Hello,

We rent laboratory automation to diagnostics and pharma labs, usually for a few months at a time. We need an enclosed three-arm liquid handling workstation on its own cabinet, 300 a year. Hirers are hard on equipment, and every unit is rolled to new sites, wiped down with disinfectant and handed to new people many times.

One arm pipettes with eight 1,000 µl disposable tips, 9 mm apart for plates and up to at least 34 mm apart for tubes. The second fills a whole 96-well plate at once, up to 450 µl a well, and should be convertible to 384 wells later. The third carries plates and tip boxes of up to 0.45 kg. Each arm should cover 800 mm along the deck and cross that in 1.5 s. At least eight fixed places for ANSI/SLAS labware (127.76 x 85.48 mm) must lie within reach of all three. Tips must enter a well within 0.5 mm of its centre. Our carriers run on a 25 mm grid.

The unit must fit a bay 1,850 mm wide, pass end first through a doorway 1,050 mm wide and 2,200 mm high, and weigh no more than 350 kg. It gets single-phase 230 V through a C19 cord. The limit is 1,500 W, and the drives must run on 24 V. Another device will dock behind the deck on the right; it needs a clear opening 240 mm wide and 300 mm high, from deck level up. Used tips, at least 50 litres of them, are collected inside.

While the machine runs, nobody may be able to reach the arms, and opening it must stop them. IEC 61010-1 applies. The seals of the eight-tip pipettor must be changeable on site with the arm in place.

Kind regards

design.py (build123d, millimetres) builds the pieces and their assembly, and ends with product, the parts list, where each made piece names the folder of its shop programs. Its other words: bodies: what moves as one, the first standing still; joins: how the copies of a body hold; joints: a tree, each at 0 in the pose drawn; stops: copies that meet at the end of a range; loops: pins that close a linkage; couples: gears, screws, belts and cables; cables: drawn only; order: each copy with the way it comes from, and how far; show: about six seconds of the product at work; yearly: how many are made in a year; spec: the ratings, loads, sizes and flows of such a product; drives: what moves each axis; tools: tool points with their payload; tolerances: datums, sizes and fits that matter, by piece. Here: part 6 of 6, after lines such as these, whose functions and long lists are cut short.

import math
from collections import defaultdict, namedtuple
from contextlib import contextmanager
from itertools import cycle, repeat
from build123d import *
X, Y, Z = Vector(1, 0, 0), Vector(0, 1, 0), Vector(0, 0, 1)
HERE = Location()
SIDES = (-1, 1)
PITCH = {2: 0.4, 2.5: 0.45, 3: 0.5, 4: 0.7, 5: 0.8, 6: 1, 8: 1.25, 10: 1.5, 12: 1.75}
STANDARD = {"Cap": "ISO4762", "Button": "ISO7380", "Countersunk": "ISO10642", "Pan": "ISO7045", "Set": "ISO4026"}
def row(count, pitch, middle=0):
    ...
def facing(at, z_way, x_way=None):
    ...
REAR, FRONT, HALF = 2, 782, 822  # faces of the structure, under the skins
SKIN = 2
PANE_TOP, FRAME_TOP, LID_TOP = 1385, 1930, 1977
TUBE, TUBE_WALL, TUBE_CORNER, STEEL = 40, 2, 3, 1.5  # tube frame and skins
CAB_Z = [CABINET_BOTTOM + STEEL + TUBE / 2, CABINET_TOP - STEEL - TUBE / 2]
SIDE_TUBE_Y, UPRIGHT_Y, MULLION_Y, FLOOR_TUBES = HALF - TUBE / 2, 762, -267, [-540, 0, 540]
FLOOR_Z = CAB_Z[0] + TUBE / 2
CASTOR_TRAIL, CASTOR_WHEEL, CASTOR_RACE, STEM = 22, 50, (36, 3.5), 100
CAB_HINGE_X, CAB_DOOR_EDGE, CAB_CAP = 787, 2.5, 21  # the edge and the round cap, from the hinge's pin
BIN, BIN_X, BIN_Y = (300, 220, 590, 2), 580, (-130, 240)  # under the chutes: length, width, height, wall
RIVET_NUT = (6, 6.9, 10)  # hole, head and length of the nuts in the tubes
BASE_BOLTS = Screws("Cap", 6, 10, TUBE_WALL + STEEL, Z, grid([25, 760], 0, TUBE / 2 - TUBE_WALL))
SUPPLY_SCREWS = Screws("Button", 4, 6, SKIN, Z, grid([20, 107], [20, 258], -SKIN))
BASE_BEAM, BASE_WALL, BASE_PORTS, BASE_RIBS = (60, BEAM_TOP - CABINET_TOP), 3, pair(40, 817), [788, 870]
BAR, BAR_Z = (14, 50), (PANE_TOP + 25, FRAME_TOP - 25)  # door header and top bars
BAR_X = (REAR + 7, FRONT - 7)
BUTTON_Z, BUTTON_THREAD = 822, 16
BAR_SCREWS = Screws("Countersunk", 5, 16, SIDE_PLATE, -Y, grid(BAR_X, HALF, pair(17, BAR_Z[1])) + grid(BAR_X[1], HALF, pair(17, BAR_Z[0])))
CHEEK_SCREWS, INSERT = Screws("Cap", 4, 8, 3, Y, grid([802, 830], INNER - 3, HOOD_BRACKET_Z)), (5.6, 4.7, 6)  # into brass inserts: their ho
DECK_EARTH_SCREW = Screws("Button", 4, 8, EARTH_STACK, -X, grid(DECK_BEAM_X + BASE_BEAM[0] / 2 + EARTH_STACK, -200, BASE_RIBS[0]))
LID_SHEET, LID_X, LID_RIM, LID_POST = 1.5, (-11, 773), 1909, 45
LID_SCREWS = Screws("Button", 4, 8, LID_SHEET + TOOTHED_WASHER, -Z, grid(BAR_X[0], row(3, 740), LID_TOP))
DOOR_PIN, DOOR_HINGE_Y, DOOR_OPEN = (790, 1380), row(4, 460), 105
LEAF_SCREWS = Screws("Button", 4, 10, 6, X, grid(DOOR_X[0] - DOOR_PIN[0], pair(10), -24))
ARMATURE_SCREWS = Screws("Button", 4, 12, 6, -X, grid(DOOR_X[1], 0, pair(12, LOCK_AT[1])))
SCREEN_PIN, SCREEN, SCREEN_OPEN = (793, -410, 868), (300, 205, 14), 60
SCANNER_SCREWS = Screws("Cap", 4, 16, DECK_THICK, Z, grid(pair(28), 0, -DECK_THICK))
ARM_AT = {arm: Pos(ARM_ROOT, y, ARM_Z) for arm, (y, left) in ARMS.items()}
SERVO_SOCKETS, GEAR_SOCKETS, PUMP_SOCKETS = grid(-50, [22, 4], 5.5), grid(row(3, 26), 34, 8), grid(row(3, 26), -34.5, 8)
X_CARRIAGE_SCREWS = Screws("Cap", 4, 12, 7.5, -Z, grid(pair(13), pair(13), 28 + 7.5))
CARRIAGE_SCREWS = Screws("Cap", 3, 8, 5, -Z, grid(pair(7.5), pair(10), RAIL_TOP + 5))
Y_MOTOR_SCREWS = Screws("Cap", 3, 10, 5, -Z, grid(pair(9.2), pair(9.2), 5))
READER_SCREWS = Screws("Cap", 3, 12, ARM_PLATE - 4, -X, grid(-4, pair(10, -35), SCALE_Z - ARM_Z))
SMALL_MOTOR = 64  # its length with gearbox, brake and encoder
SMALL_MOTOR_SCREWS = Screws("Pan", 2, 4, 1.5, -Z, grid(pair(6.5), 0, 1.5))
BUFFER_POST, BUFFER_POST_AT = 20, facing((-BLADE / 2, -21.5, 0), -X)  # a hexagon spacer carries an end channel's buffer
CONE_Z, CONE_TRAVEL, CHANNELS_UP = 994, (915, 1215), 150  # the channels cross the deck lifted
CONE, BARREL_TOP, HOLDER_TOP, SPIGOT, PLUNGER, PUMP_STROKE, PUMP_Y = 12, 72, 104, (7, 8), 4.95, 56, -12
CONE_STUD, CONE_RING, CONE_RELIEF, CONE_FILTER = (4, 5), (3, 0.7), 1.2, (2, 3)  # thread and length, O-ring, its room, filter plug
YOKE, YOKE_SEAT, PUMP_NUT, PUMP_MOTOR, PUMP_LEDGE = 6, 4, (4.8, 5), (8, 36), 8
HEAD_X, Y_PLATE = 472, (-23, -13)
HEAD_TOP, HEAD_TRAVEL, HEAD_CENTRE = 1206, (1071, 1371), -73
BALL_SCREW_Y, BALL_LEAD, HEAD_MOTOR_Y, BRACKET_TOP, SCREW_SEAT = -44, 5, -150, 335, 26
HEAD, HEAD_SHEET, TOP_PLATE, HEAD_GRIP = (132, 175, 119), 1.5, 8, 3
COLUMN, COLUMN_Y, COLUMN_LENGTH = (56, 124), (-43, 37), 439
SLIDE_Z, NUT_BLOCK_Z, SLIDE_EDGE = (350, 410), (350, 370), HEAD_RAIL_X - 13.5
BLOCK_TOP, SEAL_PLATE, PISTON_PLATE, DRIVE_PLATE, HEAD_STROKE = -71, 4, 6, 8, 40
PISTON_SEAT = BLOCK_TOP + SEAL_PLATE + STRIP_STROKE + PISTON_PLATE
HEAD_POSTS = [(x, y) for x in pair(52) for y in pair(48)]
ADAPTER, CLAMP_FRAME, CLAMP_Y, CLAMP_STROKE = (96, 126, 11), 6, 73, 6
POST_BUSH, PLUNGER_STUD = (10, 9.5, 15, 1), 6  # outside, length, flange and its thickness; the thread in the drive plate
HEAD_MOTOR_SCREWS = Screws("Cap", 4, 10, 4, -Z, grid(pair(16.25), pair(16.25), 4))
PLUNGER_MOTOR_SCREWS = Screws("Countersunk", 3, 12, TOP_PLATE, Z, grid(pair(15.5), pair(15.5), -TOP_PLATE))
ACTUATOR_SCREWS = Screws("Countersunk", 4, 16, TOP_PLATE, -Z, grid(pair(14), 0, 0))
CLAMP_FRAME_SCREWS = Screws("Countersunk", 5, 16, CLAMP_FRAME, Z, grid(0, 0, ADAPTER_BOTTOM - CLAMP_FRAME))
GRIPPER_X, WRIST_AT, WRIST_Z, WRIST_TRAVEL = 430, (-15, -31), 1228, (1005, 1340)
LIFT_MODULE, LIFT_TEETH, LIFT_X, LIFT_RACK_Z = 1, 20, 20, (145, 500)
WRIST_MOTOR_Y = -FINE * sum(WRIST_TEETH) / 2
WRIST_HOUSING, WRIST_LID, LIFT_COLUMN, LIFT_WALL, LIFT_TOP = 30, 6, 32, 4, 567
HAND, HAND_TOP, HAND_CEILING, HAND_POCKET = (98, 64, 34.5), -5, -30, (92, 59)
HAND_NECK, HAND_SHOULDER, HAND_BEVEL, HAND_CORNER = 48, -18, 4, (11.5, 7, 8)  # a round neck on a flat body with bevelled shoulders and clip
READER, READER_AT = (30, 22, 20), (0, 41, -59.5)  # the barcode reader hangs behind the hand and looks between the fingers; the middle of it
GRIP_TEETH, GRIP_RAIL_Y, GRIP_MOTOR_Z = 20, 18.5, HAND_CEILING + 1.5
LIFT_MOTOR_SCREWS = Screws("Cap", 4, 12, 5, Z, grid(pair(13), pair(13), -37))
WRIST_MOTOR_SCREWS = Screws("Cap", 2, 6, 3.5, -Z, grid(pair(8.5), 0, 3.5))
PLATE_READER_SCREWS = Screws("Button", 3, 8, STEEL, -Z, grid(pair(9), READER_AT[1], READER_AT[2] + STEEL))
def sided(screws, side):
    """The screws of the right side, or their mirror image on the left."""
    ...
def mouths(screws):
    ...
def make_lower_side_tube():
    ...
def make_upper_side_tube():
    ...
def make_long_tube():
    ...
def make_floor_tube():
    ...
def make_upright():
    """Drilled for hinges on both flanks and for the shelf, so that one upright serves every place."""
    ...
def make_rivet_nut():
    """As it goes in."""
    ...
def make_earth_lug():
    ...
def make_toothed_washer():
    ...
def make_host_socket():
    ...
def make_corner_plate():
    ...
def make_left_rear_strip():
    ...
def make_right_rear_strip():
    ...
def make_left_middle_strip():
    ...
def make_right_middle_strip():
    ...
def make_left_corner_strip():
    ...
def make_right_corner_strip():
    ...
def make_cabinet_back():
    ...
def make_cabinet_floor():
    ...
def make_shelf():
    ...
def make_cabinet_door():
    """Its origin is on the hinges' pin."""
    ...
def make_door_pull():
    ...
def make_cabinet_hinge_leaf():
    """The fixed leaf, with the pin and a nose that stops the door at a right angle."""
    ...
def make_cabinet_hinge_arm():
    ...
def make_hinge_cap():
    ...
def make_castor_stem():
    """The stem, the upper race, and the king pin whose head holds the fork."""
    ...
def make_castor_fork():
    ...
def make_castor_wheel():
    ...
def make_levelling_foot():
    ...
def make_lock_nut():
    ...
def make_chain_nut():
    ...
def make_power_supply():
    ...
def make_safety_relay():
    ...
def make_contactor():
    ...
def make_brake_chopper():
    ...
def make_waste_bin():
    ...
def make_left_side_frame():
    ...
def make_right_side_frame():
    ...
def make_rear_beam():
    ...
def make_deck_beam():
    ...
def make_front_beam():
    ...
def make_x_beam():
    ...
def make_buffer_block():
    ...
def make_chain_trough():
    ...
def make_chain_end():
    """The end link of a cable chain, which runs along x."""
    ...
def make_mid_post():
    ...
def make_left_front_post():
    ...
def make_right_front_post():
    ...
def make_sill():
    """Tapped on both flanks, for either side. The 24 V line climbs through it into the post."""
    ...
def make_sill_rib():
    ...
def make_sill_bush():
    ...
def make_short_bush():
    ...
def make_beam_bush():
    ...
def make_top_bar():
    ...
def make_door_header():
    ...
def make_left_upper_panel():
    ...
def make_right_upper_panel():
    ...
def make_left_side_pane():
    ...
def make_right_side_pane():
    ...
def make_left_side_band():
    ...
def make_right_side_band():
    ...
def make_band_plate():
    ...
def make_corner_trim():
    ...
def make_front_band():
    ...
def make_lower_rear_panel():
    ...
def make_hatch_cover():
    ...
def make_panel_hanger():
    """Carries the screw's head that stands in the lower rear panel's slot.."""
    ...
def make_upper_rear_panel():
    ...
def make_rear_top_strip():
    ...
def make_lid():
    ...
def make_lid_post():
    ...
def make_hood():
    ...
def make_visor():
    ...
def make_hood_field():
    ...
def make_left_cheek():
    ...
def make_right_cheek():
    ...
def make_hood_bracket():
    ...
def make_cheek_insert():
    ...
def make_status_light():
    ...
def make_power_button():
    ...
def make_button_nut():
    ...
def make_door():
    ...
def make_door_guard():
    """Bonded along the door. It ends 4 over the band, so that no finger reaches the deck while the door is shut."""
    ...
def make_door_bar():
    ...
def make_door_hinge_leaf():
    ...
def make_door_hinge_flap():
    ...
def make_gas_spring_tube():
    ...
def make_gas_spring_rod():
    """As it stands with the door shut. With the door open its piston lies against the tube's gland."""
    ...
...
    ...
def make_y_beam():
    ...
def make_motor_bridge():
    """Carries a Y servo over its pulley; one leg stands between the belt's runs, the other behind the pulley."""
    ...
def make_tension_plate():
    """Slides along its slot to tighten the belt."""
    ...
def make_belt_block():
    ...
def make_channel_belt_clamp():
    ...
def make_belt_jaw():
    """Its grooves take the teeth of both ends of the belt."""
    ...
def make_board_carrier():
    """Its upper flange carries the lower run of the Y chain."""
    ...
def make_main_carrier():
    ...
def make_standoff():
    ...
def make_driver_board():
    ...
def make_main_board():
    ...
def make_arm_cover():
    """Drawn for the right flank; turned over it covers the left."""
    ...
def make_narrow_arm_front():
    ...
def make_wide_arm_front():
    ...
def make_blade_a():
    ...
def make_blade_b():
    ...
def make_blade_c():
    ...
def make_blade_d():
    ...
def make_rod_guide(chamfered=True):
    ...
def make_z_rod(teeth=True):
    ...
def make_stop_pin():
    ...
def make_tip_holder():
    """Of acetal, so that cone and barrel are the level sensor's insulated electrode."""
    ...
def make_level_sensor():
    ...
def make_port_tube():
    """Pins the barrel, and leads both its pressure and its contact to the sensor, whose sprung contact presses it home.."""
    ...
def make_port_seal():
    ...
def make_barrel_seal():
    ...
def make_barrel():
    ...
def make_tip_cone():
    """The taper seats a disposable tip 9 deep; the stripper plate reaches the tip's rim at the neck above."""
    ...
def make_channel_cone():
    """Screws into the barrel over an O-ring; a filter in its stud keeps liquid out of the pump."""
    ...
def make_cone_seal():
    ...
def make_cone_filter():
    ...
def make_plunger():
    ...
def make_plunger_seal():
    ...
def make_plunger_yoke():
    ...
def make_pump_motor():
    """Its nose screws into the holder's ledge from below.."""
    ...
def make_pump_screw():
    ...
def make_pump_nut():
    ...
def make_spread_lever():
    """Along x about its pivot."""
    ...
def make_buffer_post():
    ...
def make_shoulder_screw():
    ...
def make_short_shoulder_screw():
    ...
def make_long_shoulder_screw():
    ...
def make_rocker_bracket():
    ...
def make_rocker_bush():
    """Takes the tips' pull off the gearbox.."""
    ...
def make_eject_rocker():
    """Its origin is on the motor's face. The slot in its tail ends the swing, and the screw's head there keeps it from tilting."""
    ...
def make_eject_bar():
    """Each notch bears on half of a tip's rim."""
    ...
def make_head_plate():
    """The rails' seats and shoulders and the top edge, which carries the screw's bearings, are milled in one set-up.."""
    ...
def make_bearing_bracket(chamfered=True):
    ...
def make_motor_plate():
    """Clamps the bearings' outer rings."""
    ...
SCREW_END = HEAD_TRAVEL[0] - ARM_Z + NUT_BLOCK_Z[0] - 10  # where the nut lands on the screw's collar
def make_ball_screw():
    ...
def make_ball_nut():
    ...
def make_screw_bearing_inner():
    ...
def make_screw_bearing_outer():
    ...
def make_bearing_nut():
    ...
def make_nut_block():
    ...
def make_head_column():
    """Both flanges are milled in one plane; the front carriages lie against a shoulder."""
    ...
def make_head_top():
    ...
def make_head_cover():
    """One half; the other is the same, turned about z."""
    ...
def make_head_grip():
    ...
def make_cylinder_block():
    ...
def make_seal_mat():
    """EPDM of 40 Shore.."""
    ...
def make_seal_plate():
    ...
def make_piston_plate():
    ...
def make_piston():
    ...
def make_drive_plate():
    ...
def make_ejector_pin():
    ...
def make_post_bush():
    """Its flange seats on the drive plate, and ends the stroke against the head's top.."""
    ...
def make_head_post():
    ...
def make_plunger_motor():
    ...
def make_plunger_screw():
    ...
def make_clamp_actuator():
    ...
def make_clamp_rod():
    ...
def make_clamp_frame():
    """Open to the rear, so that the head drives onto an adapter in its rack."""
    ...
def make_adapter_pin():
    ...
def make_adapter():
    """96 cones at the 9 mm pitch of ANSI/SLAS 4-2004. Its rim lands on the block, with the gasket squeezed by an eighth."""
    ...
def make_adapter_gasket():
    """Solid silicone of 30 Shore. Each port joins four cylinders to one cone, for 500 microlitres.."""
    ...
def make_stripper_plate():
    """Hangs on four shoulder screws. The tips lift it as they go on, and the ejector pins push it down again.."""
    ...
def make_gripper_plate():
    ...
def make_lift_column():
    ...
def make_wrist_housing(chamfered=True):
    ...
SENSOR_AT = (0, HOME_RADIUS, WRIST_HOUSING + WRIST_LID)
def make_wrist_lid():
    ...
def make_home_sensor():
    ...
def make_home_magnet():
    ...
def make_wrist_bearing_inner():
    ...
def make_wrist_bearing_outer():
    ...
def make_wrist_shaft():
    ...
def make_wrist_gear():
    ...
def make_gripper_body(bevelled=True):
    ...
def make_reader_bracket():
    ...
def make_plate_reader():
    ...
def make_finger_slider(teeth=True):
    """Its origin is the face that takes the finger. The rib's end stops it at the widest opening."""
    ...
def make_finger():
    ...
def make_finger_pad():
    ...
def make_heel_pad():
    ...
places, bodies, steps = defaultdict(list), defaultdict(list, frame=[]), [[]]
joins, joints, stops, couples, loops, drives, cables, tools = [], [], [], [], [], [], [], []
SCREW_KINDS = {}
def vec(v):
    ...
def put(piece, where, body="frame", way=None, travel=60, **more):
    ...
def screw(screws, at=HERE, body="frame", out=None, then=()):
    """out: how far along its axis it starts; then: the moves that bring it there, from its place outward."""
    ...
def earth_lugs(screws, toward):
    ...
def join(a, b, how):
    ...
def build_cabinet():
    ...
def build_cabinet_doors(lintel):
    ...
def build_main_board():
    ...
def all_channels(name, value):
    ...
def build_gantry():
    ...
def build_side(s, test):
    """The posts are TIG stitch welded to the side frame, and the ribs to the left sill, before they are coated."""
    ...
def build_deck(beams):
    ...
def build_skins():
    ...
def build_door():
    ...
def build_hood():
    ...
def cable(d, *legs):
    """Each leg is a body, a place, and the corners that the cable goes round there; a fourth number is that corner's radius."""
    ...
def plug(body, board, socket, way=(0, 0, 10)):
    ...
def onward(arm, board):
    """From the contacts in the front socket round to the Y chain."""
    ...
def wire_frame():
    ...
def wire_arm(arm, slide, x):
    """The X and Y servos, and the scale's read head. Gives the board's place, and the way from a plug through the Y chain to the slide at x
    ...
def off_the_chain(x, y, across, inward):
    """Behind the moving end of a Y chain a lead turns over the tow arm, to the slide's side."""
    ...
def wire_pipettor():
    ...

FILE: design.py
def wire_head():
    arm, slide = "head arm", "head arm slide"
    board, way = wire_arm(arm, slide, HEAD_X)
    here = ARM_AT[arm] * Pos(HEAD_X, 0, 0)
    head, top = Pos(here.position.X, here.position.Y + HEAD_CENTRE, HEAD_TOP), COLUMN_LENGTH + 10

    def z_loop(x, dx):
        return (slide, here, (x, HEAD_MOTOR_Y, 60, 22), (x, HEAD_CENTRE - 32, 60, 22)), ("head", head, (x, -32, top), (dx, -32, top), (dx, -32, 60))

    cable(6, *way(onward(arm, board), 0, -2), (slide, here, *off_the_chain(-50, HEAD_MOTOR_Y, 0, -2), (-50, HEAD_MOTOR_Y, 260), (-20, HEAD_MOTOR_Y, 260)))
    cable(4, (slide, here, (-20, HEAD_MOTOR_Y, 225), (-42, HEAD_MOTOR_Y, 225)), *z_loop(-42, 7), ("head", head, (7, -32, 35), (7, -21, 25)))
    # The clamp actuators' leads lie on top of the head, out of the drive plate's way.
    for s, socket, round_motor in zip(SIDES, GEAR_SOCKETS, ([(0, -32, 14, 7)], [(-6, -25, 14), (-23, -25, 14), (-23, 45, 14)])):
        cable(2, *way(plug(arm, board, socket, (0, 0, 16)), 2 * s, 2.5), (slide, here, *off_the_chain(-56, HEAD_MOTOR_Y, 2 * s, 2.5)), *z_loop(-56 - 2 * s, -3 - 3 * s),
              ("head", head, *round_motor, (0, s * CLAMP_Y, 14), (0, s * CLAMP_Y, -TOP_PLATE)))


def wire_gripper():
    arm, slide = "gripper", "gripper slide"
    board, way = wire_arm(arm, slide, GRIPPER_X)
    here = ARM_AT[arm] * Pos(GRIPPER_X, 0, 0)
    wrist, top = Pos(here.position.X + WRIST_AT[0], here.position.Y + WRIST_AT[1], WRIST_Z), LIFT_TOP + 12
    cable(5, *way(onward(arm, board), 0, -2.5), (slide, here, *off_the_chain(-45, -19, 0, -2.5), (-45, -19, 270), (LIFT_X, -19, 210), (LIFT_X, -39, 165), (LIFT_X, -39, 133)))
    side_way = lambda z: [(-4, WRIST_MOTOR_Y, z), (-26, WRIST_MOTOR_Y, z), (-26, -5, 85)]
    wrist_motor, grip_motor = [(0, WRIST_MOTOR_Y, 120), (0, WRIST_MOTOR_Y, WRIST_HOUSING + WRIST_LID + 62)], [*side_way(116.4), (0, 2, 62), (0, 2, GRIP_MOTOR_Z + SMALL_MOTOR)]
    home_sensor = [*side_way(113.6), (0, SENSOR_AT[1], 62), Vector(SENSOR_AT) + Z * 12]
    for socket, across, end in zip((GEAR_SOCKETS[0], PUMP_SOCKETS[0], GEAR_SOCKETS[1]), row(3, 3), (wrist_motor, home_sensor, grip_motor)):
        x, y = -45 - across, WRIST_MOTOR_Y + across
        cable(2.5, *way(plug(arm, board, socket, (0, 0, 16)), across, 2), (slide, here, *off_the_chain(-45, -35, across, 2), (x, -35, 150, 20), (x, -75, 150, 20)),
              ("column", wrist, (x - WRIST_AT[0], -75 - WRIST_AT[1], top), (0, y, top), (0, y, 150), *end))
    # The reader's flat lead climbs beside the grip motor, through the hollow shaft, and goes on in that motor's cable.
    (_, y, z), neck, gap, joint_z = READER_AT, (HAND_TOP + HAND_SHOULDER) / 2, 8.25, GRIP_MOTOR_Z + SMALL_MOTOR
    cable(0.3, ("hand", wrist, (0, y + READER[1] / 2 - 1, z), (0, y + READER[1] / 2 - 1, z + 6), (0, HAND[1] / 2 + 3, z + 6), (0, HAND[1] / 2 + 3, neck), (0, gap, neck, 1.5),
                (0, gap, joint_z + 4), (0, 4, joint_z + 4), (0, 4, joint_z)))

def build():
    lintel, floor = build_cabinet()
    beams = [put(piece, HERE, way=Z) for piece in ("Rear beam", "Deck beam", "Front beam")]
    for piece, y in (("Beam bush", SCREEN_PIN[1]), ("Short bush", 0)):
        join(put(piece, facing((FRONT - BASE_BEAM[0], y, BUTTON_Z), -X), way=-X, travel=65), beams[2], "press")
    earth_lugs(DECK_EARTH_SCREW, -Z)
    for s in SIDES:
        for x, y, z in BASE_BOLTS.points:
            screw(BASE_BOLTS._replace(points=[(x, y, z)]), Pos(0, s * SIDE_TUBE_Y, CAB_Z[1]), out=TUBE + 15, then=[X * (FRONT / 2 - x), Y * (-300 * s), X * 500])
    join(put("Waste bin", [Pos(BIN_X, y, FLOOR_Z + SKIN) for y in BIN_Y], path=[[0, 0, 5], [400, 0, 0]]), floor, "rests")
    build_cabinet_doors(lintel)
    build_deck(beams[1:])
    build_side(1, lambda x, y, z: z < PANE_TOP)
    build_gantry()
    build_side(-1, lambda x, y, z: True)
    build_main_board()
    put("Top bar", [Pos(x, 0, BAR_Z[1]) for x in BAR_X], way=Z)
    put("Door header", Pos(BAR_X[1], 0, BAR_Z[0]), way=X)
    for s in SIDES:
        screw(sided(BAR_SCREWS, s))
    build_door()
    build_skins()
    build_hood()
    put("Lid post", [Pos(x, y, FRAME_TOP) for x, y, z in LID_SCREWS.points], way=Z, travel=15)
    put("Toothed washer", [Pos(p) for p in mouths(LID_SCREWS)], way=Z, travel=15)
    put("Lid", HERE, way=Z, travel=100)
    screw(LID_SCREWS)
    for wire in (wire_frame, wire_pipettor, wire_head, wire_gripper):
        wire()


build()


# ================================================================ the pieces
ALU, PROFILE, SHEET_ALU, SHEET_STEEL = "aluminium 6061-T6", "aluminium 6063-T6", "aluminium 5052-H32", "steel DC01"
WHITE, SILVER, BLACK, GREY, BARE, DARK = "#f2f0ec paint", "#c4c4c6 paint", "#101114 paint", "#a9adb3 paint", "aluminium", "#18191c anodised"
TINTED, SMOKED = "#5f7f96 clear", "#14161d plastic"
MADE = {
    ("mild steel S235", BLACK): ["Long tube", "Lower side tube", "Upper side tube", "Floor tube", "Upright", "Corner plate"],
    (SHEET_STEEL, BLACK): ["Left rear strip", "Right rear strip", "Left middle strip", "Right middle strip", "Left corner strip", "Right corner strip", "Cabinet back", "Cabinet floor", "Shelf"],
    (SHEET_STEEL, "zinc steel"): ["Hood bracket", "Panel hanger", "Tension plate", "Motor plate", "Long tow arm", "Middle tow arm", "Short tow arm", "Y tow arm"],
    ("polycarbonate (PC)", SMOKED): ["Cabinet door", "Visor"],
    ("polycarbonate (PC)", TINTED): ["Door", "Door guard", "Left side pane", "Right side pane"],
    ("polycarbonate (PC)", "clear"): ["Rack plate"],
    ("ABS", SILVER): ["Hood", "Left cheek", "Right cheek", "Narrow arm front", "Wide arm front"],
    ("ABS", "#f2f0ec plastic"): ["Hood field"],
    ("HDPE", "grey plastic"): ["Long tray", "Short tray"],
    (PROFILE, BARE): ["Rear beam", "Deck beam", "Front beam", "X beam", "Y beam", "Top bar", "Lift column"],
    (PROFILE, WHITE): ["Mid post", "Left front post", "Right front post", "Sill"],
    (PROFILE, DARK): ["Door header", "Door pull", "Head column", "Nest riser", "Segment rib"],
    (PROFILE, GREY): ["Waste chute", "Head chute"],
    (SHEET_ALU, WHITE): ["Left side frame", "Right side frame", "Sill rib", "Left side band", "Right side band", "Band plate", "Corner trim", "Front band", "Rack frame",
                         "Lower rear panel", "Hatch cover", "Upper rear panel", "Rear top strip", "Lid"],
    (SHEET_ALU, SILVER): ["Left upper panel", "Right upper panel", "Arm cover", "Head cover"],
    (SHEET_ALU, GREY): ["Tip box", "Reflector post", "Trough holder", "Chute flange", "Head chute flange"],
    (SHEET_ALU, BARE): ["Board carrier", "Main carrier", "Chain trough"],
    (SHEET_ALU, DARK): ["Reader bracket"],
    (ALU, BARE): ["Rack segment", "High segment", "Tip segment", "Waste segment", "Head waste segment", "Side segment", "Rear extension",
                  "Narrow carriage plate", "Wide carriage plate", "Motor bridge", "Belt block", "Channel belt clamp", "Belt jaw",
                  "Blade A", "Blade B", "Blade C", "Blade D", "Plunger yoke", "Head plate", "Bearing bracket", "Nut block", "Head top", "Cylinder block", "Seal plate", "Piston plate", "Drive plate",
                  "Adapter", "Stripper plate", "Gripper plate", "Buffer block"],
    (ALU, DARK): ["Nest", "Filler segment", "Door bar", "Barrel", "Rocker bracket", "Eject rocker", "Eject bar", "Head grip", "Wrist housing", "Wrist lid", "Gripper body"],
    ("acetal (POM)", "black plastic"): ["Guide comb", "Side comb", "Rod guide", "Tip holder"],
    ("stainless steel 303", "stainless steel"): ["Z rod", "Plunger", "Head post", "Wrist shaft", "Spring pivot", "Port tube"],
    ("stainless steel 304", "stainless steel"): ["Finger", "Piston", "Spread lever"],
    ("stainless steel 304", "blackened steel"): ["Clamp frame"],
    ("brass C360", "brass"): ["Tip cone", "Channel cone", "Z pinion", "Wrist pinion", "Wrist gear", "Grip pinion"],
    ("brass C360", "nickel"): ["Finger slider"],
    ("steel C45", "blackened steel"): ["X pinion", "Lift pinion"],
    ("silicone", "white rubber"): ["Adapter gasket"],
    ("rubber NBR", "black rubber"): ["Finger pad", "Heel pad"],
    ("rubber EPDM", "black rubber"): ["Seal mat"],
    ("FR4", "green plastic"): ["Driver board", "Main board"],
}


def female(*sets):
    return [{"male": False, "d": s.m, "pitch": PITCH[s.m], "from": vec(p), "to": vec(p + s.way * (s.length - s.grip + 0.5))} for s in sets for p in mouths(s)]


def along_z(male, d, z0, z1, pitch=None):
    return [{"male": male, "d": d, "pitch": pitch or PITCH[d], "from": [0, 0, z0], "to": [0, 0, z1]}]


def sold(name, material, finish, grams, threads=None, **more):
    return {"bought": name, "material": material, "finish": finish, "grams": grams, **({"threads": threads} if threads else {}), **more}


def rail(name, grams, threads=None):
    return sold(name, "bearing steel", "ground steel", grams, threads)


def unit(names, sold_as, *parts):
    """The parts of one bought unit: each its material, finish, grams and threads."""
    return {name: sold(sold_as, *part) for name, part in zip(names, parts)}


def servo(name, sold_as, grams, shaft_grams, threads=None):
    return unit([name, name + " shaft"], sold_as, ("steel", "black paint", grams, threads), ("steel", "bright steel", shaft_grams))


BOUGHT = {
    **unit(["Castor stem", "Castor fork", "Castor wheel"], "heavy swivel castor 50 x 18, stem M12 x 100, 120 kg",
           ("zinc steel", "zinc steel", 130, along_z(True, 12, 0, STEM)), ("zinc steel", "zinc steel", 110), ("polyurethane", "#303030 plastic", 45)),
    "Levelling foot": sold("levelling foot M12 x 100, base 64, 450 kg", "zinc steel", "white plastic", 150, along_z(True, 12, 30, 130)),
    "Lock nut": {"bought": "ISO4032 M12"},
    "Rivet nut": sold("blind rivet nut M4, small countersunk head, sheet 0.5-3, steel", "zinc steel", "zinc steel", 1.1, along_z(False, 4, 4.5 - RIVET_NUT[2], -RIVET_NUT[2])),
    "Earth lug": sold("crimp cable lug M4, 2.5 mm2", "copper, tinned", "tin", 1),
    "Toothed washer": sold("toothed lock washer DIN 6798 A, M4", "spring steel", "zinc steel", 0.15),
    "Host socket": sold("panel socket USB type C, M16 x 1", "PA6", "black plastic", 8, along_z(True, BUTTON_THREAD, 0, -22, 1)),
    "Power supply": sold("enclosed power supply 100-240 V to 24 V 1500 W, 3000 W peak for 3 s, with fan, fused IEC C20 inlet, switch, earth terminal, slow 70 A output fuse and a 6 A fused tap", "steel", "zinc steel", 3000, female(SUPPLY_SCREWS)),
    "Safety relay": sold("safety relay 24 V 3 W, two channels with cross-fault and contactor monitoring, one output at once and two after 0.5 s", "PA6", "#e3b90f plastic", 200),
    "Contactor": sold("contactor with 24 V 4 W coil, 80 A at 24 V DC, with mirror contact", "PA6", "grey plastic", 550),
    "Brake chopper": sold("shunt regulator for 24 V drives, cuts in at 27 V, with braking resistor 0.68 ohm, 50 W, 1070 W peak, and thermal cut-out", "aluminium", "aluminium", 450),
    "Waste bin": sold("waste bin 300 x 220 x 590, 32 l, autoclavable", "PP", "grey plastic", 1100),
    "Deck pin": {"bought": "ISO2338 6x12"},
    "Lid post": sold("hexagon spacer M4 x 45, male and female", "steel", "zinc steel", 14, along_z(True, 4, 0, -8) + along_z(False, 4, LID_POST, LID_POST - 8)),
    **unit(["Cabinet hinge leaf", "Cabinet hinge arm"], "glass door hinge with 90 degree stop, self-closing", ("steel", "black paint", 25), ("steel", "black paint", 18, [{"male": False, "d": 8, "pitch": 1.25, "from": [-8, CAB_CAP, 0], "to": [-15, CAB_CAP, 0]}])),
    "Hinge cap": sold("round cap screw for glass doors, M8, 30 across", "stainless steel", "chrome", 20, along_z(True, 8, 0, -12)),
    **unit(["Door hinge leaf", "Door hinge flap"], "panel hinge 45 wide", ("zinc", "black paint", 30), ("zinc", "black paint", 35, female(LEAF_SCREWS))),
    **unit(["Gas spring tube", "Gas spring rod"], "gas spring with eyes 6/15, stroke 100, length 340, 100 N, oil-damped at full length", ("mild steel S235", "black paint", 90), ("steel", "black paint", 47)),
    "Door lock": sold("door interlock switch 24 V, two safety contacts, with permanent catch of 10 N and holding magnet", "PA6", "black plastic", 35),
    "Lock armature": sold("coded armature for door interlock", "steel", "black steel", 25, female(ARMATURE_SCREWS._replace(length=11.5))),
    **unit(["Screen hinge", "Touchscreen"], "touchscreen 12 inch, 24 V 12 W, on a torque hinge of 3 N m", ("aluminium", "black paint", 160), ("ABS", "#1b1c20 plastic", 1000)),
    "Power button": sold("latching lit push button 56, M16 x 1, 24 V, two positively opening contacts", "PC", "#b9cdf2 plastic", 30, along_z(True, BUTTON_THREAD, 0, -24, 1)),
    "Button nut": sold("ring nut M16 x 1", "brass", "brass", 6, along_z(False, BUTTON_THREAD, 0, 5, 1)),
    "Sill bush": sold("flanged cable bush 24 x 22 x 58", "PA6", "black plastic", 5),
    "Short bush": sold("flanged cable bush 20 x 18 x 8", "PA6", "black plastic", 0.8),
    "Beam bush": sold("flanged cable bush 9 x 7 x 60", "PA6", "black plastic", 2),
    "Status light": sold("LED light bar 200 x 10, 24 V 2 W", "PC", "#e8eeff plastic", 5),
    "Cheek insert": sold("knurled heat-set insert M4 x 4.7, for a hole of 5.6", "brass", "brass", 0.5, along_z(False, CHEEK_SCREWS.m, 0, INSERT[1])),
    **unit(["Tube scanner", "Scanner window"], "laser barcode scanner, 24 V 4 W", ("ABS", "#c4c6ca plastic", 590, female(SCANNER_SCREWS)), ("glass", "#4a1018 plastic", 10)),
    "Microplate": sold("microplate, 96 wells, ANSI/SLAS", "PS", "clear", 65, prop=True),
    "X rail": rail("profile rail 15, 1540 long", 2230),
    "X carriage": rail("ball carriage 15, standard, preloaded, with wipers, 11.4 kN", 180, female(X_CARRIAGE_SCREWS)),
    "Y rail": rail("profile rail miniature 12, 660 long", 430),
    "Head rail": rail("profile rail miniature 12, 410 long", 265),
    "Lift rail": rail("profile rail miniature 12, 453 long", 295),
    "Carriage": rail("ball carriage miniature 12, standard, 2.84 kN", 34, female(CARRIAGE_SCREWS)),
    "Grip rail": rail("profile rail and carriage miniature 9, long carriage, 90 long, 2.55 kN, 18.6 N m", 34),
    "Grip carriage": rail("profile rail and carriage miniature 9, long carriage, 90 long, 2.55 kN, 18.6 N m", 26, female(GRIP_CARRIAGE_SCREWS)),
    "X rack": sold("steel rack module 1.5, 17 x 17, 1500 long", "steel C45", "bright steel", 3070),
    "Lift rack": sold("steel rack module 1, 10 x 10, 355 long", "steel C45", "bright steel", 245),
    "Scale tape": sold("magnetic scale tape 10 wide, self-adhesive", "steel", "black steel", 90),
    "Scale reader": sold("magnetic scale read head, 5 V", "zinc", "black paint", 25, female(READER_SCREWS)),
    **servo("X servo", "brushless servo motor 24 V 150 W with planetary gearbox 5:1, absolute encoder and CAN drive", 720, 15),
    **servo("Y servo", "brushless servo motor 24 V 50 W with planetary gearbox 5.3:1, absolute encoder and CAN drive", 340, 13, female(Y_MOTOR_SCREWS)),
    **servo("Head servo", "brushless servo motor 24 V 100 W, 0.32 N m, with spring-applied brake, absolute encoder and CAN drive", 680, 15, female(HEAD_MOTOR_SCREWS)),
    **servo("Lift servo", "brushless servo motor 24 V 50 W with right-angle gearbox 8:1, spring-applied brake, absolute encoder and CAN drive", 560, 14, female(LIFT_MOTOR_SCREWS)),
    **servo("Small motor", "dc gear motor 16 mm, 24 V 12 W, planetary gearbox 29:1, 0.2 N m, with spring-applied brake and 3.3 V encoder", 70, 1.4, female(SMALL_MOTOR_SCREWS)),
    **servo("Wrist motor", "dc gear motor 22 mm, 24 V 10 W, planetary gearbox 53:1, 0.27 N m, with 3.3 V encoder", 110, 3, female(WRIST_MOTOR_SCREWS)),
    **unit(["Pump motor", "Pump screw", "Pump nut"], "brushless gear motor 8 mm, 12 V 2 W, planetary gearbox 4:1, thrust bearing, 3.3 V encoder with index, lead screw 3 x 1 and anti-backlash nut",
           ("steel", "bright steel", 10, along_z(True, 6, -PUMP_LEDGE, -0.5)), ("stainless steel", "stainless steel", 4, along_z(True, 3, 0, PUMP_STROKE + PUMP_NUT[1], 1)), ("acetal", "black plastic", 0.1, along_z(False, 3, 0, PUMP_NUT[1], 1))),
    **unit(["Plunger motor", "Plunger screw"], "linear servo actuator 42 mm, 24 V 100 W, 0.32 N m, rotating nut on a ball screw 8 x 2, 900 N, with absolute encoder and CAN drive", ("steel", "black paint", 680, female(PLUNGER_MOTOR_SCREWS)), ("bearing steel", "bright steel", 48, along_z(True, 6, PISTON_SEAT + DRIVE_PLATE, PISTON_SEAT + DRIVE_PLATE - PLUNGER_STUD))),
    **unit(["Clamp actuator", "Clamp rod"], "linear actuator 40 x 24, 24 V 12 W, self-locking, 800 N, 5 mm/s, stroke 6, with 3.3 V encoder", ("aluminium", "black paint", 210, female(ACTUATOR_SCREWS)), ("stainless steel", "stainless steel", 64, female(CLAMP_FRAME_SCREWS))),
    **unit(["Ball screw", "Ball nut"], "ball screw and nut 12 x 5, thread 400 long, 6.5 kN", ("bearing steel", "bright steel", 360, along_z(True, 12, SCREW_END, BRACKET_TOP - 16, BALL_LEAD) + along_z(True, 10, BRACKET_TOP - 1, BRACKET_TOP + 9, 1)), ("bearing steel", "grey steel", 137, along_z(False, 12, NUT_BLOCK_Z[1] - 30, NUT_BLOCK_Z[1] + 10, BALL_LEAD))),
    **unit(["Screw bearing inner", "Screw bearing outer"], "angular contact ball bearing 7000, 10 x 26 x 8", ("bearing steel", "bright steel", 6), ("bearing steel", "bright steel", 13)),
    "Bearing nut": sold("bearing lock nut M10 x 1", "steel", "black steel", 7, along_z(False, 10, 0, 7, 1)),
    "Wrist bearing inner": {"bought": "BEARING 6805"},
    "Wrist bearing outer": {"bought": "BEARING 6805"},
    "Pulley": sold("timing pulley GT2, 30 teeth, 10 mm belt, bore 8", "aluminium 6061", "aluminium", 11, [{"male": False, "d": 4, "pitch": 0.7, "from": [4, 0, -10], "to": [8, 0, -10]}]),
    **unit(["Idler", "Idler sleeve"], "idler pulley GT2, 30 teeth, 10 mm belt, on ball bearings, bore 4", ("aluminium 6061", "aluminium", 9), ("bearing steel", "bright steel", 5)),
    "Y belt": sold("timing belt round-tooth 2 mm, 10 wide, open, 1308 long", "rubber", "black rubber", 16, flexible=True),
    "Head belt": sold("timing belt round-tooth 2 mm, 10 wide, endless, 272 long", "rubber", "black rubber", 3.5, flexible=True),
    "X buffer": sold("rubber buffer 25 x 20, 70 Shore, stud M6", "rubber", "black rubber", 20, along_z(True, 6, 0, -12)),
    "Y buffer": sold("rubber buffer 15 x 15, 70 Shore, stud M4", "rubber", "black rubber", 5, along_z(True, 4, 0, -6)),
    "Buffer post": sold("hexagon spacer M4 x 20, male and female", "steel", "zinc steel", 6.5, along_z(True, 4, 0, -6) + along_z(False, 4, BUFFER_POST, BUFFER_POST - 8)),
    "Chain end": sold("end link of a cable chain 16 x 16, radius 50, sold with its links", "PA6", "black plastic", 3),
    "Chain nut": {"bought": "ISO4032 M3"},
    "Root dowel": {"bought": "ISO2338 4x16"},
    "Bracket dowel": {"bought": "ISO2338 4x16"},
    **unit(["Stop core", "Stop"], "steel stop pin 8 with bonded polyurethane buffer 20 x 10.5, 90 Shore A, stud M4",
           ("steel", "zinc steel", 5.7, along_z(True, 4, 0, -LIFT_WALL)), ("rubber PU", "black rubber", 3.3)),
    "Standoff": {"bought": "STANDOFF M3x8"},
    "Stop pin": {"bought": "ISO2338 2x8"},
    "Adapter pin": {"bought": "ISO2338 3x8"},
    "Shoulder screw": sold("shoulder screw 4 x 7.5, M3", "stainless steel", "stainless steel", 1.5, along_z(True, 3, 0, -4)),
    "Short shoulder screw": sold("shoulder screw 4 x 3.5, M3, hardened and ground", "stainless steel", "stainless steel", 1.2, along_z(True, 3, 0, -4)),
    "Long shoulder screw": sold("shoulder screw 4 x 12, M3", "stainless steel", "stainless steel", 2, along_z(True, 3, 0, -4)),
    "Rocker bush": sold("flanged sintered bush 3 x 6 x 4", "sintered bronze", "bronze", 0.9),
    "Cone seal": {"bought": "ORING 3x0.7"},
    "Cone filter": sold("porous filter plug 2 x 3, hydrophobic", "HDPE", "white plastic", 0.01),
    "Plunger seal": sold("O-ring 4.6 x 1.2", "rubber FKM", "black rubber", 0.05),
    "Barrel seal": sold("O-ring 6 x 0.5", "rubber FKM", "black rubber", 0.01),
    "Port seal": sold("O-ring 1.9 x 0.7", "rubber FKM", "black rubber", 0.01),
    "Ejector pin": sold("ejector pin DIN 1530 A, 3 x 76", "tool steel", "bright steel", 4.7),
    "Home magnet": {"bought": "MAGNET 2x1"},
    "Level sensor": sold("capacitive level and pressure sensor module, 3.3 V, two analogue outputs, with a sprung contact in its port and terminals for the pump", "PC", "black plastic", 5),
    "Home sensor": sold("Hall sensor M4, 3.3 V", "stainless steel", "stainless steel", 3, along_z(True, 4, 0, -10.5)),
    "Plate reader": sold("miniature barcode reader, 3.3 V 0.4 W, serial output, with flat flex lead", "zinc", "black paint", 30, female(PLATE_READER_SCREWS)),
    "Post bush": sold("flanged bush 8 x 10 x 9.5, steel-backed PTFE", "steel", "bronze", 2.8),
}
pieces = {name: {"folder": name.lower().replace(" ", "_"), "material": material, "finish": finish} for (material, finish), names in MADE.items() for name in names}
pieces.update(BOUGHT)
pieces.update({name: {"bought": f"{STANDARD[head]} M{m:g}x{length:g}", "finish": "stainless steel"} for name, (head, m, length) in SCREW_KINDS.items()})
pieces["Head post"]["threads"] = along_z(True, 5, -1.6, -8) + along_z(False, 4, -TOP_PLATE - BLOCK_TOP, -TOP_PLATE - BLOCK_TOP - 9.5)
pieces["Channel cone"]["threads"] = along_z(True, CONE_STUD[0], CONE + CONE_RELIEF, CONE + CONE_STUD[1])
pieces["Barrel"]["threads"] = along_z(False, CONE_STUD[0], CONE + CONE_RELIEF, CONE + CONE_STUD[1] + 1.5)
pieces["Cylinder block"]["threads"] = [{"male": False, "d": 5, "pitch": 0.8, "from": [x, y, BLOCK_TOP], "to": [x, y, BLOCK_TOP - 9.5]} for x, y in HEAD_POSTS]


def copies(name, piece):
    return [at * piece for at in places[name]]


if __name__ == "__main__":
    assembly = Compound(children=[
        *copies("Long tube", make_long_tube()),  # Long tube
        *copies("Lower side tube", make_lower_side_tube()),  # Lower side tube
        *copies("Floor tube", make_floor_tube()),  # Floor tube
        *copies("Corner plate", make_corner_plate()),  # Corner plate
        *copies("Upright", make_upright()),  # Upright
        *copies("Upper side tube", make_upper_side_tube()),  # Upper side tube
        *copies("Rivet nut", make_rivet_nut()),  # Rivet nut
        *copies("Toothed washer", make_toothed_washer()),  # Toothed washer
        *copies("Earth lug", make_earth_lug()),  # Earth lug
        *copies("Castor stem", make_castor_stem()),  # Castor stem
        *copies("Castor fork", make_castor_fork()),  # Castor fork
        *copies("Castor wheel", make_castor_wheel()),  # Castor wheel
        *copies("Levelling foot", make_levelling_foot()),  # Levelling foot
        *copies("Lock nut", make_lock_nut()),  # Lock nut
        *copies("Cabinet floor", make_cabinet_floor()),  # Cabinet floor
        *copies("Power supply", make_power_supply()),  # Power supply
        *copies("Safety relay", make_safety_relay()),  # Safety relay
        *copies("Contactor", make_contactor()),  # Contactor
        *copies("Brake chopper", make_brake_chopper()),  # Brake chopper
        *copies("Shelf", make_shelf()),  # Shelf
        *copies("Short bush", make_short_bush()),  # Short bush
        *copies("Host socket", make_host_socket()),  # Host socket
        *copies("Button nut", make_button_nut()),  # Button nut
        *copies("Cabinet back", make_cabinet_back()),  # Cabinet back
        *copies("Left rear strip", make_left_rear_strip()),  # Left rear strip
        *copies("Left middle strip", make_left_middle_strip()),  # Left middle strip
        *copies("Left corner strip", make_left_corner_strip()),  # Left corner strip
        *copies("Right rear strip", make_right_rear_strip()),  # Right rear strip
        *copies("Right middle strip", make_right_middle_strip()),  # Right middle strip
        *copies("Right corner strip", make_right_corner_strip()),  # Right corner strip
        *copies("Waste bin", make_waste_bin()),  # Waste bin
        *copies("Rear beam", make_rear_beam()),  # Rear beam
        *copies("Deck beam", make_deck_beam()),  # Deck beam
        *copies("Front beam", make_front_beam()),  # Front beam
        *copies("Beam bush", make_beam_bush()),  # Beam bush
        *copies("Cabinet hinge leaf", make_cabinet_hinge_leaf()),  # Cabinet hinge leaf
        *copies("Cabinet hinge arm", make_cabinet_hinge_arm()),  # Cabinet hinge arm
        *copies("Cabinet door", make_cabinet_door()),  # Cabinet door
        *copies("Door pull", make_door_pull()),  # Door pull
        *copies("Hinge cap", make_hinge_cap()),  # Hinge cap
        *copies("Long tray", make_long_tray()),  # Long tray
        *copies("Short tray", make_short_tray()),  # Short tray
        *copies("Deck pin", make_deck_pin()),  # Deck pin
        *copies("Rear extension", make_rear_extension()),  # Rear extension
        *copies("Guide comb", make_guide_comb()),  # Guide comb
        *copies("Filler segment", make_filler_segment()),  # Filler segment
        *copies("Rack segment", make_rack_segment()),  # Rack segment
        *copies("Rack plate", make_rack_plate()),  # Rack plate
        *copies("Rack frame", make_rack_frame()),  # Rack frame
        *copies("Nest", make_nest()),  # Nest
        *copies("Waste segment", make_waste_segment()),  # Waste segment
        *copies("Chute flange", make_chute_flange()),  # Chute flange
        *copies("Waste chute", make_waste_chute()),  # Waste chute
        *copies("Trough holder", make_trough_holder()),  # Trough holder
        *copies("High segment", make_high_segment()),  # High segment
        *copies("Tube scanner", make_tube_scanner()),  # Tube scanner
        *copies("Scanner window", make_scanner_window()),  # Scanner window
        *copies("Reflector post", make_reflector_post()),  # Reflector post
        *copies("Tip segment", make_tip_segment()),  # Tip segment
        *copies("Segment rib", make_segment_rib()),  # Segment rib
        *copies("Tip box", make_tip_box()),  # Tip box
        *copies("Nest riser", make_nest_riser()),  # Nest riser
        *copies("Head waste segment", make_head_waste_segment()),  # Head waste segment
        *copies("Head chute flange", make_head_chute_flange()),  # Head chute flange
        *copies("Head chute", make_head_chute()),  # Head chute
        *copies("Side segment", make_side_segment()),  # Side segment
        *copies("Side comb", make_side_comb()),  # Side comb
        *copies("Microplate", make_microplate()),  # Microplate
        *copies("Sill", make_sill()),  # Sill
        *copies("Sill rib", make_sill_rib()),  # Sill rib
        *copies("Mid post", make_mid_post()),  # Mid post
        *copies("Right front post", make_right_front_post()),  # Right front post
        *copies("Right side frame", make_right_side_frame()),  # Right side frame
        *copies("X beam", make_x_beam()),  # X beam
        *copies("X rail", make_x_rail()),  # X rail
        *copies("X rack", make_x_rack()),  # X rack
        *copies("Scale tape", make_scale_tape()),  # Scale tape
        *copies("Chain trough", make_chain_trough()),  # Chain trough
        *copies("Chain end", make_chain_end()),  # Chain end
        *copies("X buffer", make_x_buffer()),  # X buffer
        *copies("Buffer block", make_buffer_block()),  # Buffer block
        *copies("Narrow carriage plate", make_narrow_carriage_plate()),  # Narrow carriage plate
        *copies("X carriage", make_x_carriage()),  # X carriage
        *copies("Scale reader", make_scale_reader()),  # Scale reader
        *copies("Short tow arm", make_short_tow_arm()),  # Short tow arm
        *copies("Root dowel", make_root_dowel()),  # Root dowel
        *copies("Y beam", make_y_beam()),  # Y beam
        *copies("Y rail", make_y_rail()),  # Y rail
        *copies("Gripper plate", make_gripper_plate()),  # Gripper plate
        *copies("Carriage", make_carriage()),  # Carriage
        *copies("Wrist housing", make_wrist_housing()),  # Wrist housing
        *copies("Wrist bearing inner", make_wrist_bearing_inner()),  # Wrist bearing inner
        *copies("Wrist bearing outer", make_wrist_bearing_outer()),  # Wrist bearing outer
        *copies("Wrist shaft", make_wrist_shaft()),  # Wrist shaft
        *copies("Wrist gear", make_wrist_gear()),  # Wrist gear
        *copies("Home magnet", make_home_magnet()),  # Home magnet
        *copies("Wrist lid", make_wrist_lid()),  # Wrist lid
        *copies("Wrist motor", make_wrist_motor()),  # Wrist motor
        *copies("Wrist motor shaft", make_wrist_motor_shaft()),  # Wrist motor shaft
        *copies("Wrist pinion", make_wrist_pinion()),  # Wrist pinion
        *copies("Lift column", make_lift_column()),  # Lift column
        *copies("Home sensor", make_home_sensor()),  # Home sensor
        *copies("Gripper body", make_gripper_body()),  # Gripper body
        *copies("Reader bracket", make_reader_bracket()),  # Reader bracket
        *copies("Plate reader", make_plate_reader()),  # Plate reader
        *copies("Small motor", make_small_motor()),  # Small motor
        *copies("Small motor shaft", make_small_motor_shaft()),  # Small motor shaft
        *copies("Grip pinion", make_grip_pinion()),  # Grip pinion
        *copies("Grip rail", make_grip_rail()),  # Grip rail
        *copies("Grip carriage", make_grip_carriage()),  # Grip carriage
        *copies("Finger slider", make_finger_slider()),  # Finger slider
        *copies("Finger", make_finger()),  # Finger
        *copies("Finger pad", make_finger_pad()),  # Finger pad
        *copies("Heel pad", make_heel_pad()),  # Heel pad
        *copies("Lift rail", make_lift_rail()),  # Lift rail
        *copies("Lift rack", make_lift_rack()),  # Lift rack
        *copies("Stop core", make_stop_core()),  # Stop core
        *copies("Stop", make_stop()),  # Stop
        *copies("Lift servo", make_lift_servo()),  # Lift servo
        *copies("Lift servo shaft", make_lift_servo_shaft()),  # Lift servo shaft
        *copies("Lift pinion", make_lift_pinion()),  # Lift pinion
        *copies("Y buffer", make_y_buffer()),  # Y buffer
        *copies("Y tow arm", make_y_tow_arm()),  # Y tow arm

        *copies("Belt block", make_belt_block()),  # Belt block
        *copies("Motor bridge", make_motor_bridge()),  # Motor bridge
        *copies("Y servo", make_y_servo()),  # Y servo
        *copies("Y servo shaft", make_y_servo_shaft()),  # Y servo shaft
        *copies("Pulley", make_pulley()),  # Pulley
        *copies("Tension plate", make_tension_plate()),  # Tension plate
        *copies("Idler", make_idler()),  # Idler
        *copies("Idler sleeve", make_idler_sleeve()),  # Idler sleeve
        *copies("Y belt", make_y_belt()),  # Y belt
        *copies("Belt jaw", make_belt_jaw()),  # Belt jaw
        *copies("Board carrier", make_board_carrier()),  # Board carrier
        *copies("Standoff", make_standoff()),  # Standoff
        *copies("Driver board", make_driver_board()),  # Driver board
        *copies("Chain nut", make_chain_nut()),  # Chain nut
        *copies("Narrow arm front", make_narrow_arm_front()),  # Narrow arm front
        *copies("Arm cover", make_arm_cover()),  # Arm cover
        *copies("X servo", make_x_servo()),  # X servo
        *copies("X servo shaft", make_x_servo_shaft()),  # X servo shaft
        *copies("X pinion", make_x_pinion()),  # X pinion
        *copies("Wide carriage plate", make_wide_carriage_plate()),  # Wide carriage plate
        *copies("Middle tow arm", make_middle_tow_arm()),  # Middle tow arm
        *copies("Head plate", make_head_plate()),  # Head plate
        *copies("Head rail", make_head_rail()),  # Head rail
        *copies("Cylinder block", make_cylinder_block()),  # Cylinder block
        *copies("Seal mat", make_seal_mat()),  # Seal mat
        *copies("Seal plate", make_seal_plate()),  # Seal plate
        *copies("Head post", make_head_post()),  # Head post
        *copies("Piston plate", make_piston_plate()),  # Piston plate
        *copies("Piston", make_piston()),  # Piston
        *copies("Ejector pin", make_ejector_pin()),  # Ejector pin
        *copies("Drive plate", make_drive_plate()),  # Drive plate
        *copies("Post bush", make_post_bush()),  # Post bush
        *copies("Head top", make_head_top()),  # Head top
        *copies("Plunger motor", make_plunger_motor()),  # Plunger motor
        *copies("Plunger screw", make_plunger_screw()),  # Plunger screw
        *copies("Clamp actuator", make_clamp_actuator()),  # Clamp actuator
        *copies("Clamp rod", make_clamp_rod()),  # Clamp rod
        *copies("Head column", make_head_column()),  # Head column
        *copies("Clamp frame", make_clamp_frame()),  # Clamp frame
        *copies("Adapter pin", make_adapter_pin()),  # Adapter pin
        *copies("Adapter", make_adapter()),  # Adapter
        *copies("Tip cone", make_tip_cone()),  # Tip cone
        *copies("Adapter gasket", make_adapter_gasket()),  # Adapter gasket
        *copies("Stripper plate", make_stripper_plate()),  # Stripper plate
        *copies("Shoulder screw", make_shoulder_screw()),  # Shoulder screw
        *copies("Head cover", make_head_cover()),  # Head cover
        *copies("Head grip", make_head_grip()),  # Head grip
        *copies("Nut block", make_nut_block()),  # Nut block
        *copies("Ball screw", make_ball_screw()),  # Ball screw
        *copies("Ball nut", make_ball_nut()),  # Ball nut
        *copies("Bracket dowel", make_root_dowel()),  # Bracket dowel
        *copies("Bearing bracket", make_bearing_bracket()),  # Bearing bracket
        *copies("Screw bearing inner", make_screw_bearing_inner()),  # Screw bearing inner
        *copies("Screw bearing outer", make_screw_bearing_outer()),  # Screw bearing outer
        *copies("Bearing nut", make_bearing_nut()),  # Bearing nut
        *copies("Motor plate", make_motor_plate()),  # Motor plate
        *copies("Head servo", make_head_servo()),  # Head servo
        *copies("Head servo shaft", make_head_servo_shaft()),  # Head servo shaft
        *copies("Head belt", make_head_belt()),  # Head belt
        *copies("Wide arm front", make_wide_arm_front()),  # Wide arm front
        *copies("Long tow arm", make_long_tow_arm()),  # Long tow arm
        *copies("Blade A", make_blade_a()),  # Blade A
        *copies("Rod guide", make_rod_guide()),  # Rod guide
        *copies("Channel belt clamp", make_channel_belt_clamp()),  # Channel belt clamp
        *copies("Tip holder", make_tip_holder()),  # Tip holder
        *copies("Z rod", make_z_rod()),  # Z rod
        *copies("Plunger seal", make_plunger_seal()),  # Plunger seal
        *copies("Barrel", make_barrel()),  # Barrel
        *copies("Barrel seal", make_barrel_seal()),  # Barrel seal
        *copies("Port seal", make_port_seal()),  # Port seal
        *copies("Port tube", make_port_tube()),  # Port tube
        *copies("Level sensor", make_level_sensor()),  # Level sensor
        *copies("Channel cone", make_channel_cone()),  # Channel cone
        *copies("Cone seal", make_cone_seal()),  # Cone seal
        *copies("Cone filter", make_cone_filter()),  # Cone filter
        *copies("Pump motor", make_pump_motor()),  # Pump motor
        *copies("Pump screw", make_pump_screw()),  # Pump screw
        *copies("Pump nut", make_pump_nut()),  # Pump nut
        *copies("Plunger yoke", make_plunger_yoke()),  # Plunger yoke
        *copies("Plunger", make_plunger()),  # Plunger
        *copies("Stop pin", make_stop_pin()),  # Stop pin
        *copies("Z pinion", make_z_pinion()),  # Z pinion
        *copies("Buffer post", make_buffer_post()),  # Buffer post
        *copies("Rocker bracket", make_rocker_bracket()),  # Rocker bracket
        *copies("Rocker bush", make_rocker_bush()),  # Rocker bush
        *copies("Eject rocker", make_eject_rocker()),  # Eject rocker
        *copies("Long shoulder screw", make_long_shoulder_screw()),  # Long shoulder screw
        *copies("Eject bar", make_eject_bar()),  # Eject bar
        *copies("Blade B", make_blade_b()),  # Blade B
        *copies("Blade C", make_blade_c()),  # Blade C
        *copies("Blade D", make_blade_d()),  # Blade D
        *copies("Spread lever", make_spread_lever()),  # Spread lever
        *copies("Short shoulder screw", make_short_shoulder_screw()),  # Short shoulder screw
        *copies("Sill bush", make_sill_bush()),  # Sill bush
        *copies("Left front post", make_left_front_post()),  # Left front post
        *copies("Left side frame", make_left_side_frame()),  # Left side frame
        *copies("Main carrier", make_main_carrier()),  # Main carrier
        *copies("Main board", make_main_board()),  # Main board
        *copies("Top bar", make_top_bar()),  # Top bar
        *copies("Door header", make_door_header()),  # Door header
        *copies("Front band", make_front_band()),  # Front band
        *copies("Power button", make_power_button()),  # Power button
        *copies("Door lock", make_door_lock()),  # Door lock
        *copies("Door", make_door()),  # Door
        *copies("Door guard", make_door_guard()),  # Door guard
        *copies("Door hinge leaf", make_door_hinge_leaf()),  # Door hinge leaf
        *copies("Door hinge flap", make_door_hinge_flap()),  # Door hinge flap
        *copies("Door bar", make_door_bar()),  # Door bar
        *copies("Lock armature", make_lock_armature()),  # Lock armature
        *copies("Spring pivot", make_spring_pivot()),  # Spring pivot
        *copies("Gas spring tube", make_gas_spring_tube()),  # Gas spring tube
        *copies("Gas spring rod", make_gas_spring_rod()),  # Gas spring rod
        *copies("Panel hanger", make_panel_hanger()),  # Panel hanger
        *copies("Lower rear panel", make_lower_rear_panel()),  # Lower rear panel
        *copies("Hatch cover", make_hatch_cover()),  # Hatch cover
        *copies("Upper rear panel", make_upper_rear_panel()),  # Upper rear panel
        *copies("Rear top strip", make_rear_top_strip()),  # Rear top strip
        *copies("Left upper panel", make_left_upper_panel()),  # Left upper panel
        *copies("Left side pane", make_left_side_pane()),  # Left side pane
        *copies("Right side pane", make_right_side_pane()),  # Right side pane
        *copies("Left side band", make_left_side_band()),  # Left side band
        *copies("Right side band", make_right_side_band()),  # Right side band
        *copies("Right upper panel", make_right_upper_panel()),  # Right upper panel
        *copies("Band plate", make_band_plate()),  # Band plate
        *copies("Corner trim", make_corner_trim()),  # Corner trim
        *copies("Screen hinge", make_screen_hinge()),  # Screen hinge
        *copies("Touchscreen", make_touchscreen()),  # Touchscreen
        *copies("Hood", make_hood()),  # Hood
        *copies("Visor", make_visor()),  # Visor
        *copies("Hood field", make_hood_field()),  # Hood field
        *copies("Status light", make_status_light()),  # Status light
        *copies("Left cheek", make_left_cheek()),  # Left cheek
        *copies("Cheek insert", make_cheek_insert()),  # Cheek insert
        *copies("Hood bracket", make_hood_bracket()),  # Hood bracket
        *copies("Right cheek", make_right_cheek()),  # Right cheek
        *copies("Lid post", make_lid_post()),  # Lid post
        *copies("Lid", make_lid()),  # Lid
        *copies("Button screw M3x10", make_screw("Button", 3, 10)),  # Button screw M3x10
        *copies("Button screw M3x14", make_screw("Button", 3, 14)),  # Button screw M3x14
        *copies("Button screw M3x22", make_screw("Button", 3, 22)),  # Button screw M3x22
        *copies("Button screw M3x8", make_screw("Button", 3, 8)),  # Button screw M3x8
        *copies("Button screw M4x10", make_screw("Button", 4, 10)),  # Button screw M4x10
        *copies("Button screw M4x12", make_screw("Button", 4, 12)),  # Button screw M4x12
        *copies("Button screw M4x20", make_screw("Button", 4, 20)),  # Button screw M4x20
        *copies("Button screw M4x6", make_screw("Button", 4, 6)),  # Button screw M4x6
        *copies("Button screw M4x8", make_screw("Button", 4, 8)),  # Button screw M4x8
        *copies("Button screw M5x10", make_screw("Button", 5, 10)),  # Button screw M5x10
        *copies("Button screw M5x16", make_screw("Button", 5, 16)),  # Button screw M5x16
        *copies("Button screw M5x8", make_screw("Button", 5, 8)),  # Button screw M5x8
        *copies("Cap screw M2x20", make_screw("Cap", 2, 20)),  # Cap screw M2x20
        *copies("Cap screw M2x6", make_screw("Cap", 2, 6)),  # Cap screw M2x6
        *copies("Cap screw M3x10", make_screw("Cap", 3, 10)),  # Cap screw M3x10
        *copies("Cap screw M3x12", make_screw("Cap", 3, 12)),  # Cap screw M3x12
        *copies("Cap screw M3x16", make_screw("Cap", 3, 16)),  # Cap screw M3x16
        *copies("Cap screw M3x20", make_screw("Cap", 3, 20)),  # Cap screw M3x20
        *copies("Cap screw M3x25", make_screw("Cap", 3, 25)),  # Cap screw M3x25
        *copies("Cap screw M3x6", make_screw("Cap", 3, 6)),  # Cap screw M3x6
        *copies("Cap screw M3x8", make_screw("Cap", 3, 8)),  # Cap screw M3x8
        *copies("Cap screw M4x10", make_screw("Cap", 4, 10)),  # Cap screw M4x10
        *copies("Cap screw M4x12", make_screw("Cap", 4, 12)),  # Cap screw M4x12
        *copies("Cap screw M4x16", make_screw("Cap", 4, 16)),  # Cap screw M4x16
        *copies("Cap screw M4x20", make_screw("Cap", 4, 20)),  # Cap screw M4x20
        *copies("Cap screw M4x35", make_screw("Cap", 4, 35)),  # Cap screw M4x35
        *copies("Cap screw M4x8", make_screw("Cap", 4, 8)),  # Cap screw M4x8
        *copies("Cap screw M5x20", make_screw("Cap", 5, 20)),  # Cap screw M5x20
        *copies("Cap screw M5x30", make_screw("Cap", 5, 30)),  # Cap screw M5x30
        *copies("Cap screw M5x6", make_screw("Cap", 5, 6)),  # Cap screw M5x6
        *copies("Cap screw M6x10", make_screw("Cap", 6, 10)),  # Cap screw M6x10
        *copies("Cap screw M6x20", make_screw("Cap", 6, 20)),  # Cap screw M6x20
        *copies("Countersunk screw M3x10", make_screw("Countersunk", 3, 10)),  # Countersunk screw M3x10
        *copies("Countersunk screw M3x12", make_screw("Countersunk", 3, 12)),  # Countersunk screw M3x12
        *copies("Countersunk screw M3x20", make_screw("Countersunk", 3, 20)),  # Countersunk screw M3x20
        *copies("Countersunk screw M4x12", make_screw("Countersunk", 4, 12)),  # Countersunk screw M4x12
        *copies("Countersunk screw M4x16", make_screw("Countersunk", 4, 16)),  # Countersunk screw M4x16
        *copies("Countersunk screw M5x12", make_screw("Countersunk", 5, 12)),  # Countersunk screw M5x12
        *copies("Countersunk screw M5x16", make_screw("Countersunk", 5, 16)),  # Countersunk screw M5x16
        *copies("Countersunk screw M5x20", make_screw("Countersunk", 5, 20)),  # Countersunk screw M5x20
        *copies("Countersunk screw M6x25", make_screw("Countersunk", 6, 25)),  # Countersunk screw M6x25
        *copies("Countersunk screw M8x25", make_screw("Countersunk", 8, 25)),  # Countersunk screw M8x25
        *copies("Pan screw M2x4", make_screw("Pan", 2, 4)),  # Pan screw M2x4
        *copies("Pan screw M2x6", make_screw("Pan", 2, 6)),  # Pan screw M2x6
        *copies("Pan screw M3x6", make_screw("Pan", 3, 6)),  # Pan screw M3x6
        *copies("Set screw M2.5x2.5", make_screw("Set", 2.5, 2.5)),  # Set screw M2.5x2.5
        *copies("Set screw M2.5x3", make_screw("Set", 2.5, 3)),  # Set screw M2.5x3
        *copies("Set screw M2.5x5", make_screw("Set", 2.5, 5)),  # Set screw M2.5x5
        *copies("Set screw M4x4", make_screw("Set", 4, 4)),  # Set screw M4x4
        *copies("Set screw M4x5", make_screw("Set", 4, 5)),  # Set screw M4x5
    ])


product = {
    "name": "Three-arm liquid handling workstation on a cabinet",
    "yearly": 300,
    "pieces": pieces,
    "bodies": bodies,
    "joins": joins,
    "joints": joints,
    "stops": stops,
    "loops": loops,
    "couples": couples,
    "drives": drives,
    "tools": tools,
    # Rails
    #   100-240 V, 15 A: the supply's own fused IEC inlet and switch. Earth: 2.5 mm2 from its terminal to the cabinet, and on to the deck, on toothed washers and bare metal.
    #   24 V drives, 62.5 A, 125 A for 3 s, slow 70 A fuse: supply, two contactors in series, 2 x 10 mm2 up the left mid post, main board.
    #   24 V, one to an arm: 40 A fuse on the main board, plugs with two contacts a pole (46 A), the arm's X chain (4 x 2.5 mm2, logic and CAN), its driver boards.
    #   24 V standby, 6 A fuse: the supply's tap, the safety relay, and by its cable the main board. It stays on while the drives are cut, and feeds
    #   two rails of 2 A: the logic and encoders of all arms, and the main board's own logic and small sockets.
    #   12 V for the pumps, 5 V and 3.3 V: made on each board. The small motors' encoders and the sensors run on 3.3 V, behind a resettable fuse of 0.35 A.
    #   The stop chain has two channels, each through the lit button, both door locks, and the locks of the cabinet's doors and the hatch. When one opens, the safety relay tells the controller, which brakes
    #   every axis; 0.5 s later both contactors drop and the brakes fall in. It restarts only if both mirror contacts are shut; the main board reads the rail back.
    #   Braking gives back 27 J from full speed, 900 W at most. The brake chopper behind the contactors takes 1070 W at 27 V, under the supply's trip at 30 V.
    # Budget, rated and peak. Each drive holds its mean current to the rated one, and a peak to 0.3 s. The controller caps their sum, so that the cord never carries over 1500 W.
    #   Pipettor 16 and 34 A, head arm 17 and 42 A, gripper 11 and 26 A; all together 44 and 102 A. Onward to head Z and plunger 8 and 21 A.
    # Loads, rated and peak
    #   X servo 6 and 14 A, Y and spread servos 2 and 5 A, each on a servo socket (17 A); head Z 4 and 12 A, head plunger 4 and 9 A, lift 2 and 5 A, on the onward bus socket.
    #   Each has its own CAN drive, which also feeds its absolute encoder and brake; the plunger's hangs on the head Z servo's. The read head goes to the X servo.
    #   8 channel Z, eject, 2 clamp, wrist and grip motors (0.5 and 1 A): a DRV8871, limited to 1 A, and a socket each, with the encoder. Each socket's brake output is
    #   a MOSFET with a diode, behind a resettable fuse of 0.2 A; the brake holds unless the controller lifts it, so the fingers keep a plate with their motor off.
    #   8 pumps (12 V, limited to 0.3 A): a DRV8313 and a socket each, with the encoder, and an ADC input each for level and pressure. The wrist's home sensor uses one such input.
    #   All five driver boards are alike, so some sockets stay free.
    #   The hand's barcode reader (3.3 V, 0.12 A): three spare cores of the grip motor's cable, to the supply and an encoder input of a free motor socket.
    #   Screen, button, two scanners, two door locks and status light: the main board's small sockets, 24 V, 1.5 A in all.
    #   The locks of the cabinet's doors and the hatch: the safety relay's terminals, on the 24 V standby.
    #   The host computer: USB, from the socket under the shelf to the main board.
    "cables": cables,
    "order": steps[0],
    "show": [
        {"move": {"screen": SCREEN_OPEN, "door": DOOR_OPEN, **all_channels("channel Z", CHANNELS_UP), "head Z": 100, "wrist": -90, "grip": 20}, "seconds": 1.2},
        {"move": {"pipettor X": 297, "pipettor Y": -171.5, "head arm X": -59, "head arm Y": -272, "gripper X": -88.5, "gripper Y": -63}, "seconds": 1},
        {"move": {**all_channels("channel Z", -22), "head Z": -55, "gripper Z": -214}, "seconds": 0.9},
        {"move": {**all_channels("plunger", PUMP_STROKE), "grip": -2}, "seconds": 0.7},
        {"move": {**all_channels("channel Z", CHANNELS_UP), "head Z": 100, "grip": 5}, "seconds": 0.7},
        {"move": {"spread": 203, "pipettor X": -100, "pipettor Y": -100, "head arm X": -213, "gripper Z": 20}, "seconds": 1},
        {"move": {**all_channels("channel Z", -60), **all_channels("plunger", 0), "head Z": -50, "head plunger": HEAD_STROKE, "gripper Y": 60, "wrist": 90}, "seconds": 1.2},
    ],
    # The dowel holes are reamed through both pieces at assembly, once these are set square and screwed tight.
    "tolerances": {"together": [["Narrow carriage plate", "Y beam"], ["Wide carriage plate", "Y beam"], ["Bearing bracket", "Head plate"]]},
    "spec": {"size": [947, 1650, 1977], "grams": 282000, "volts": 24, "watts": 1500},
}
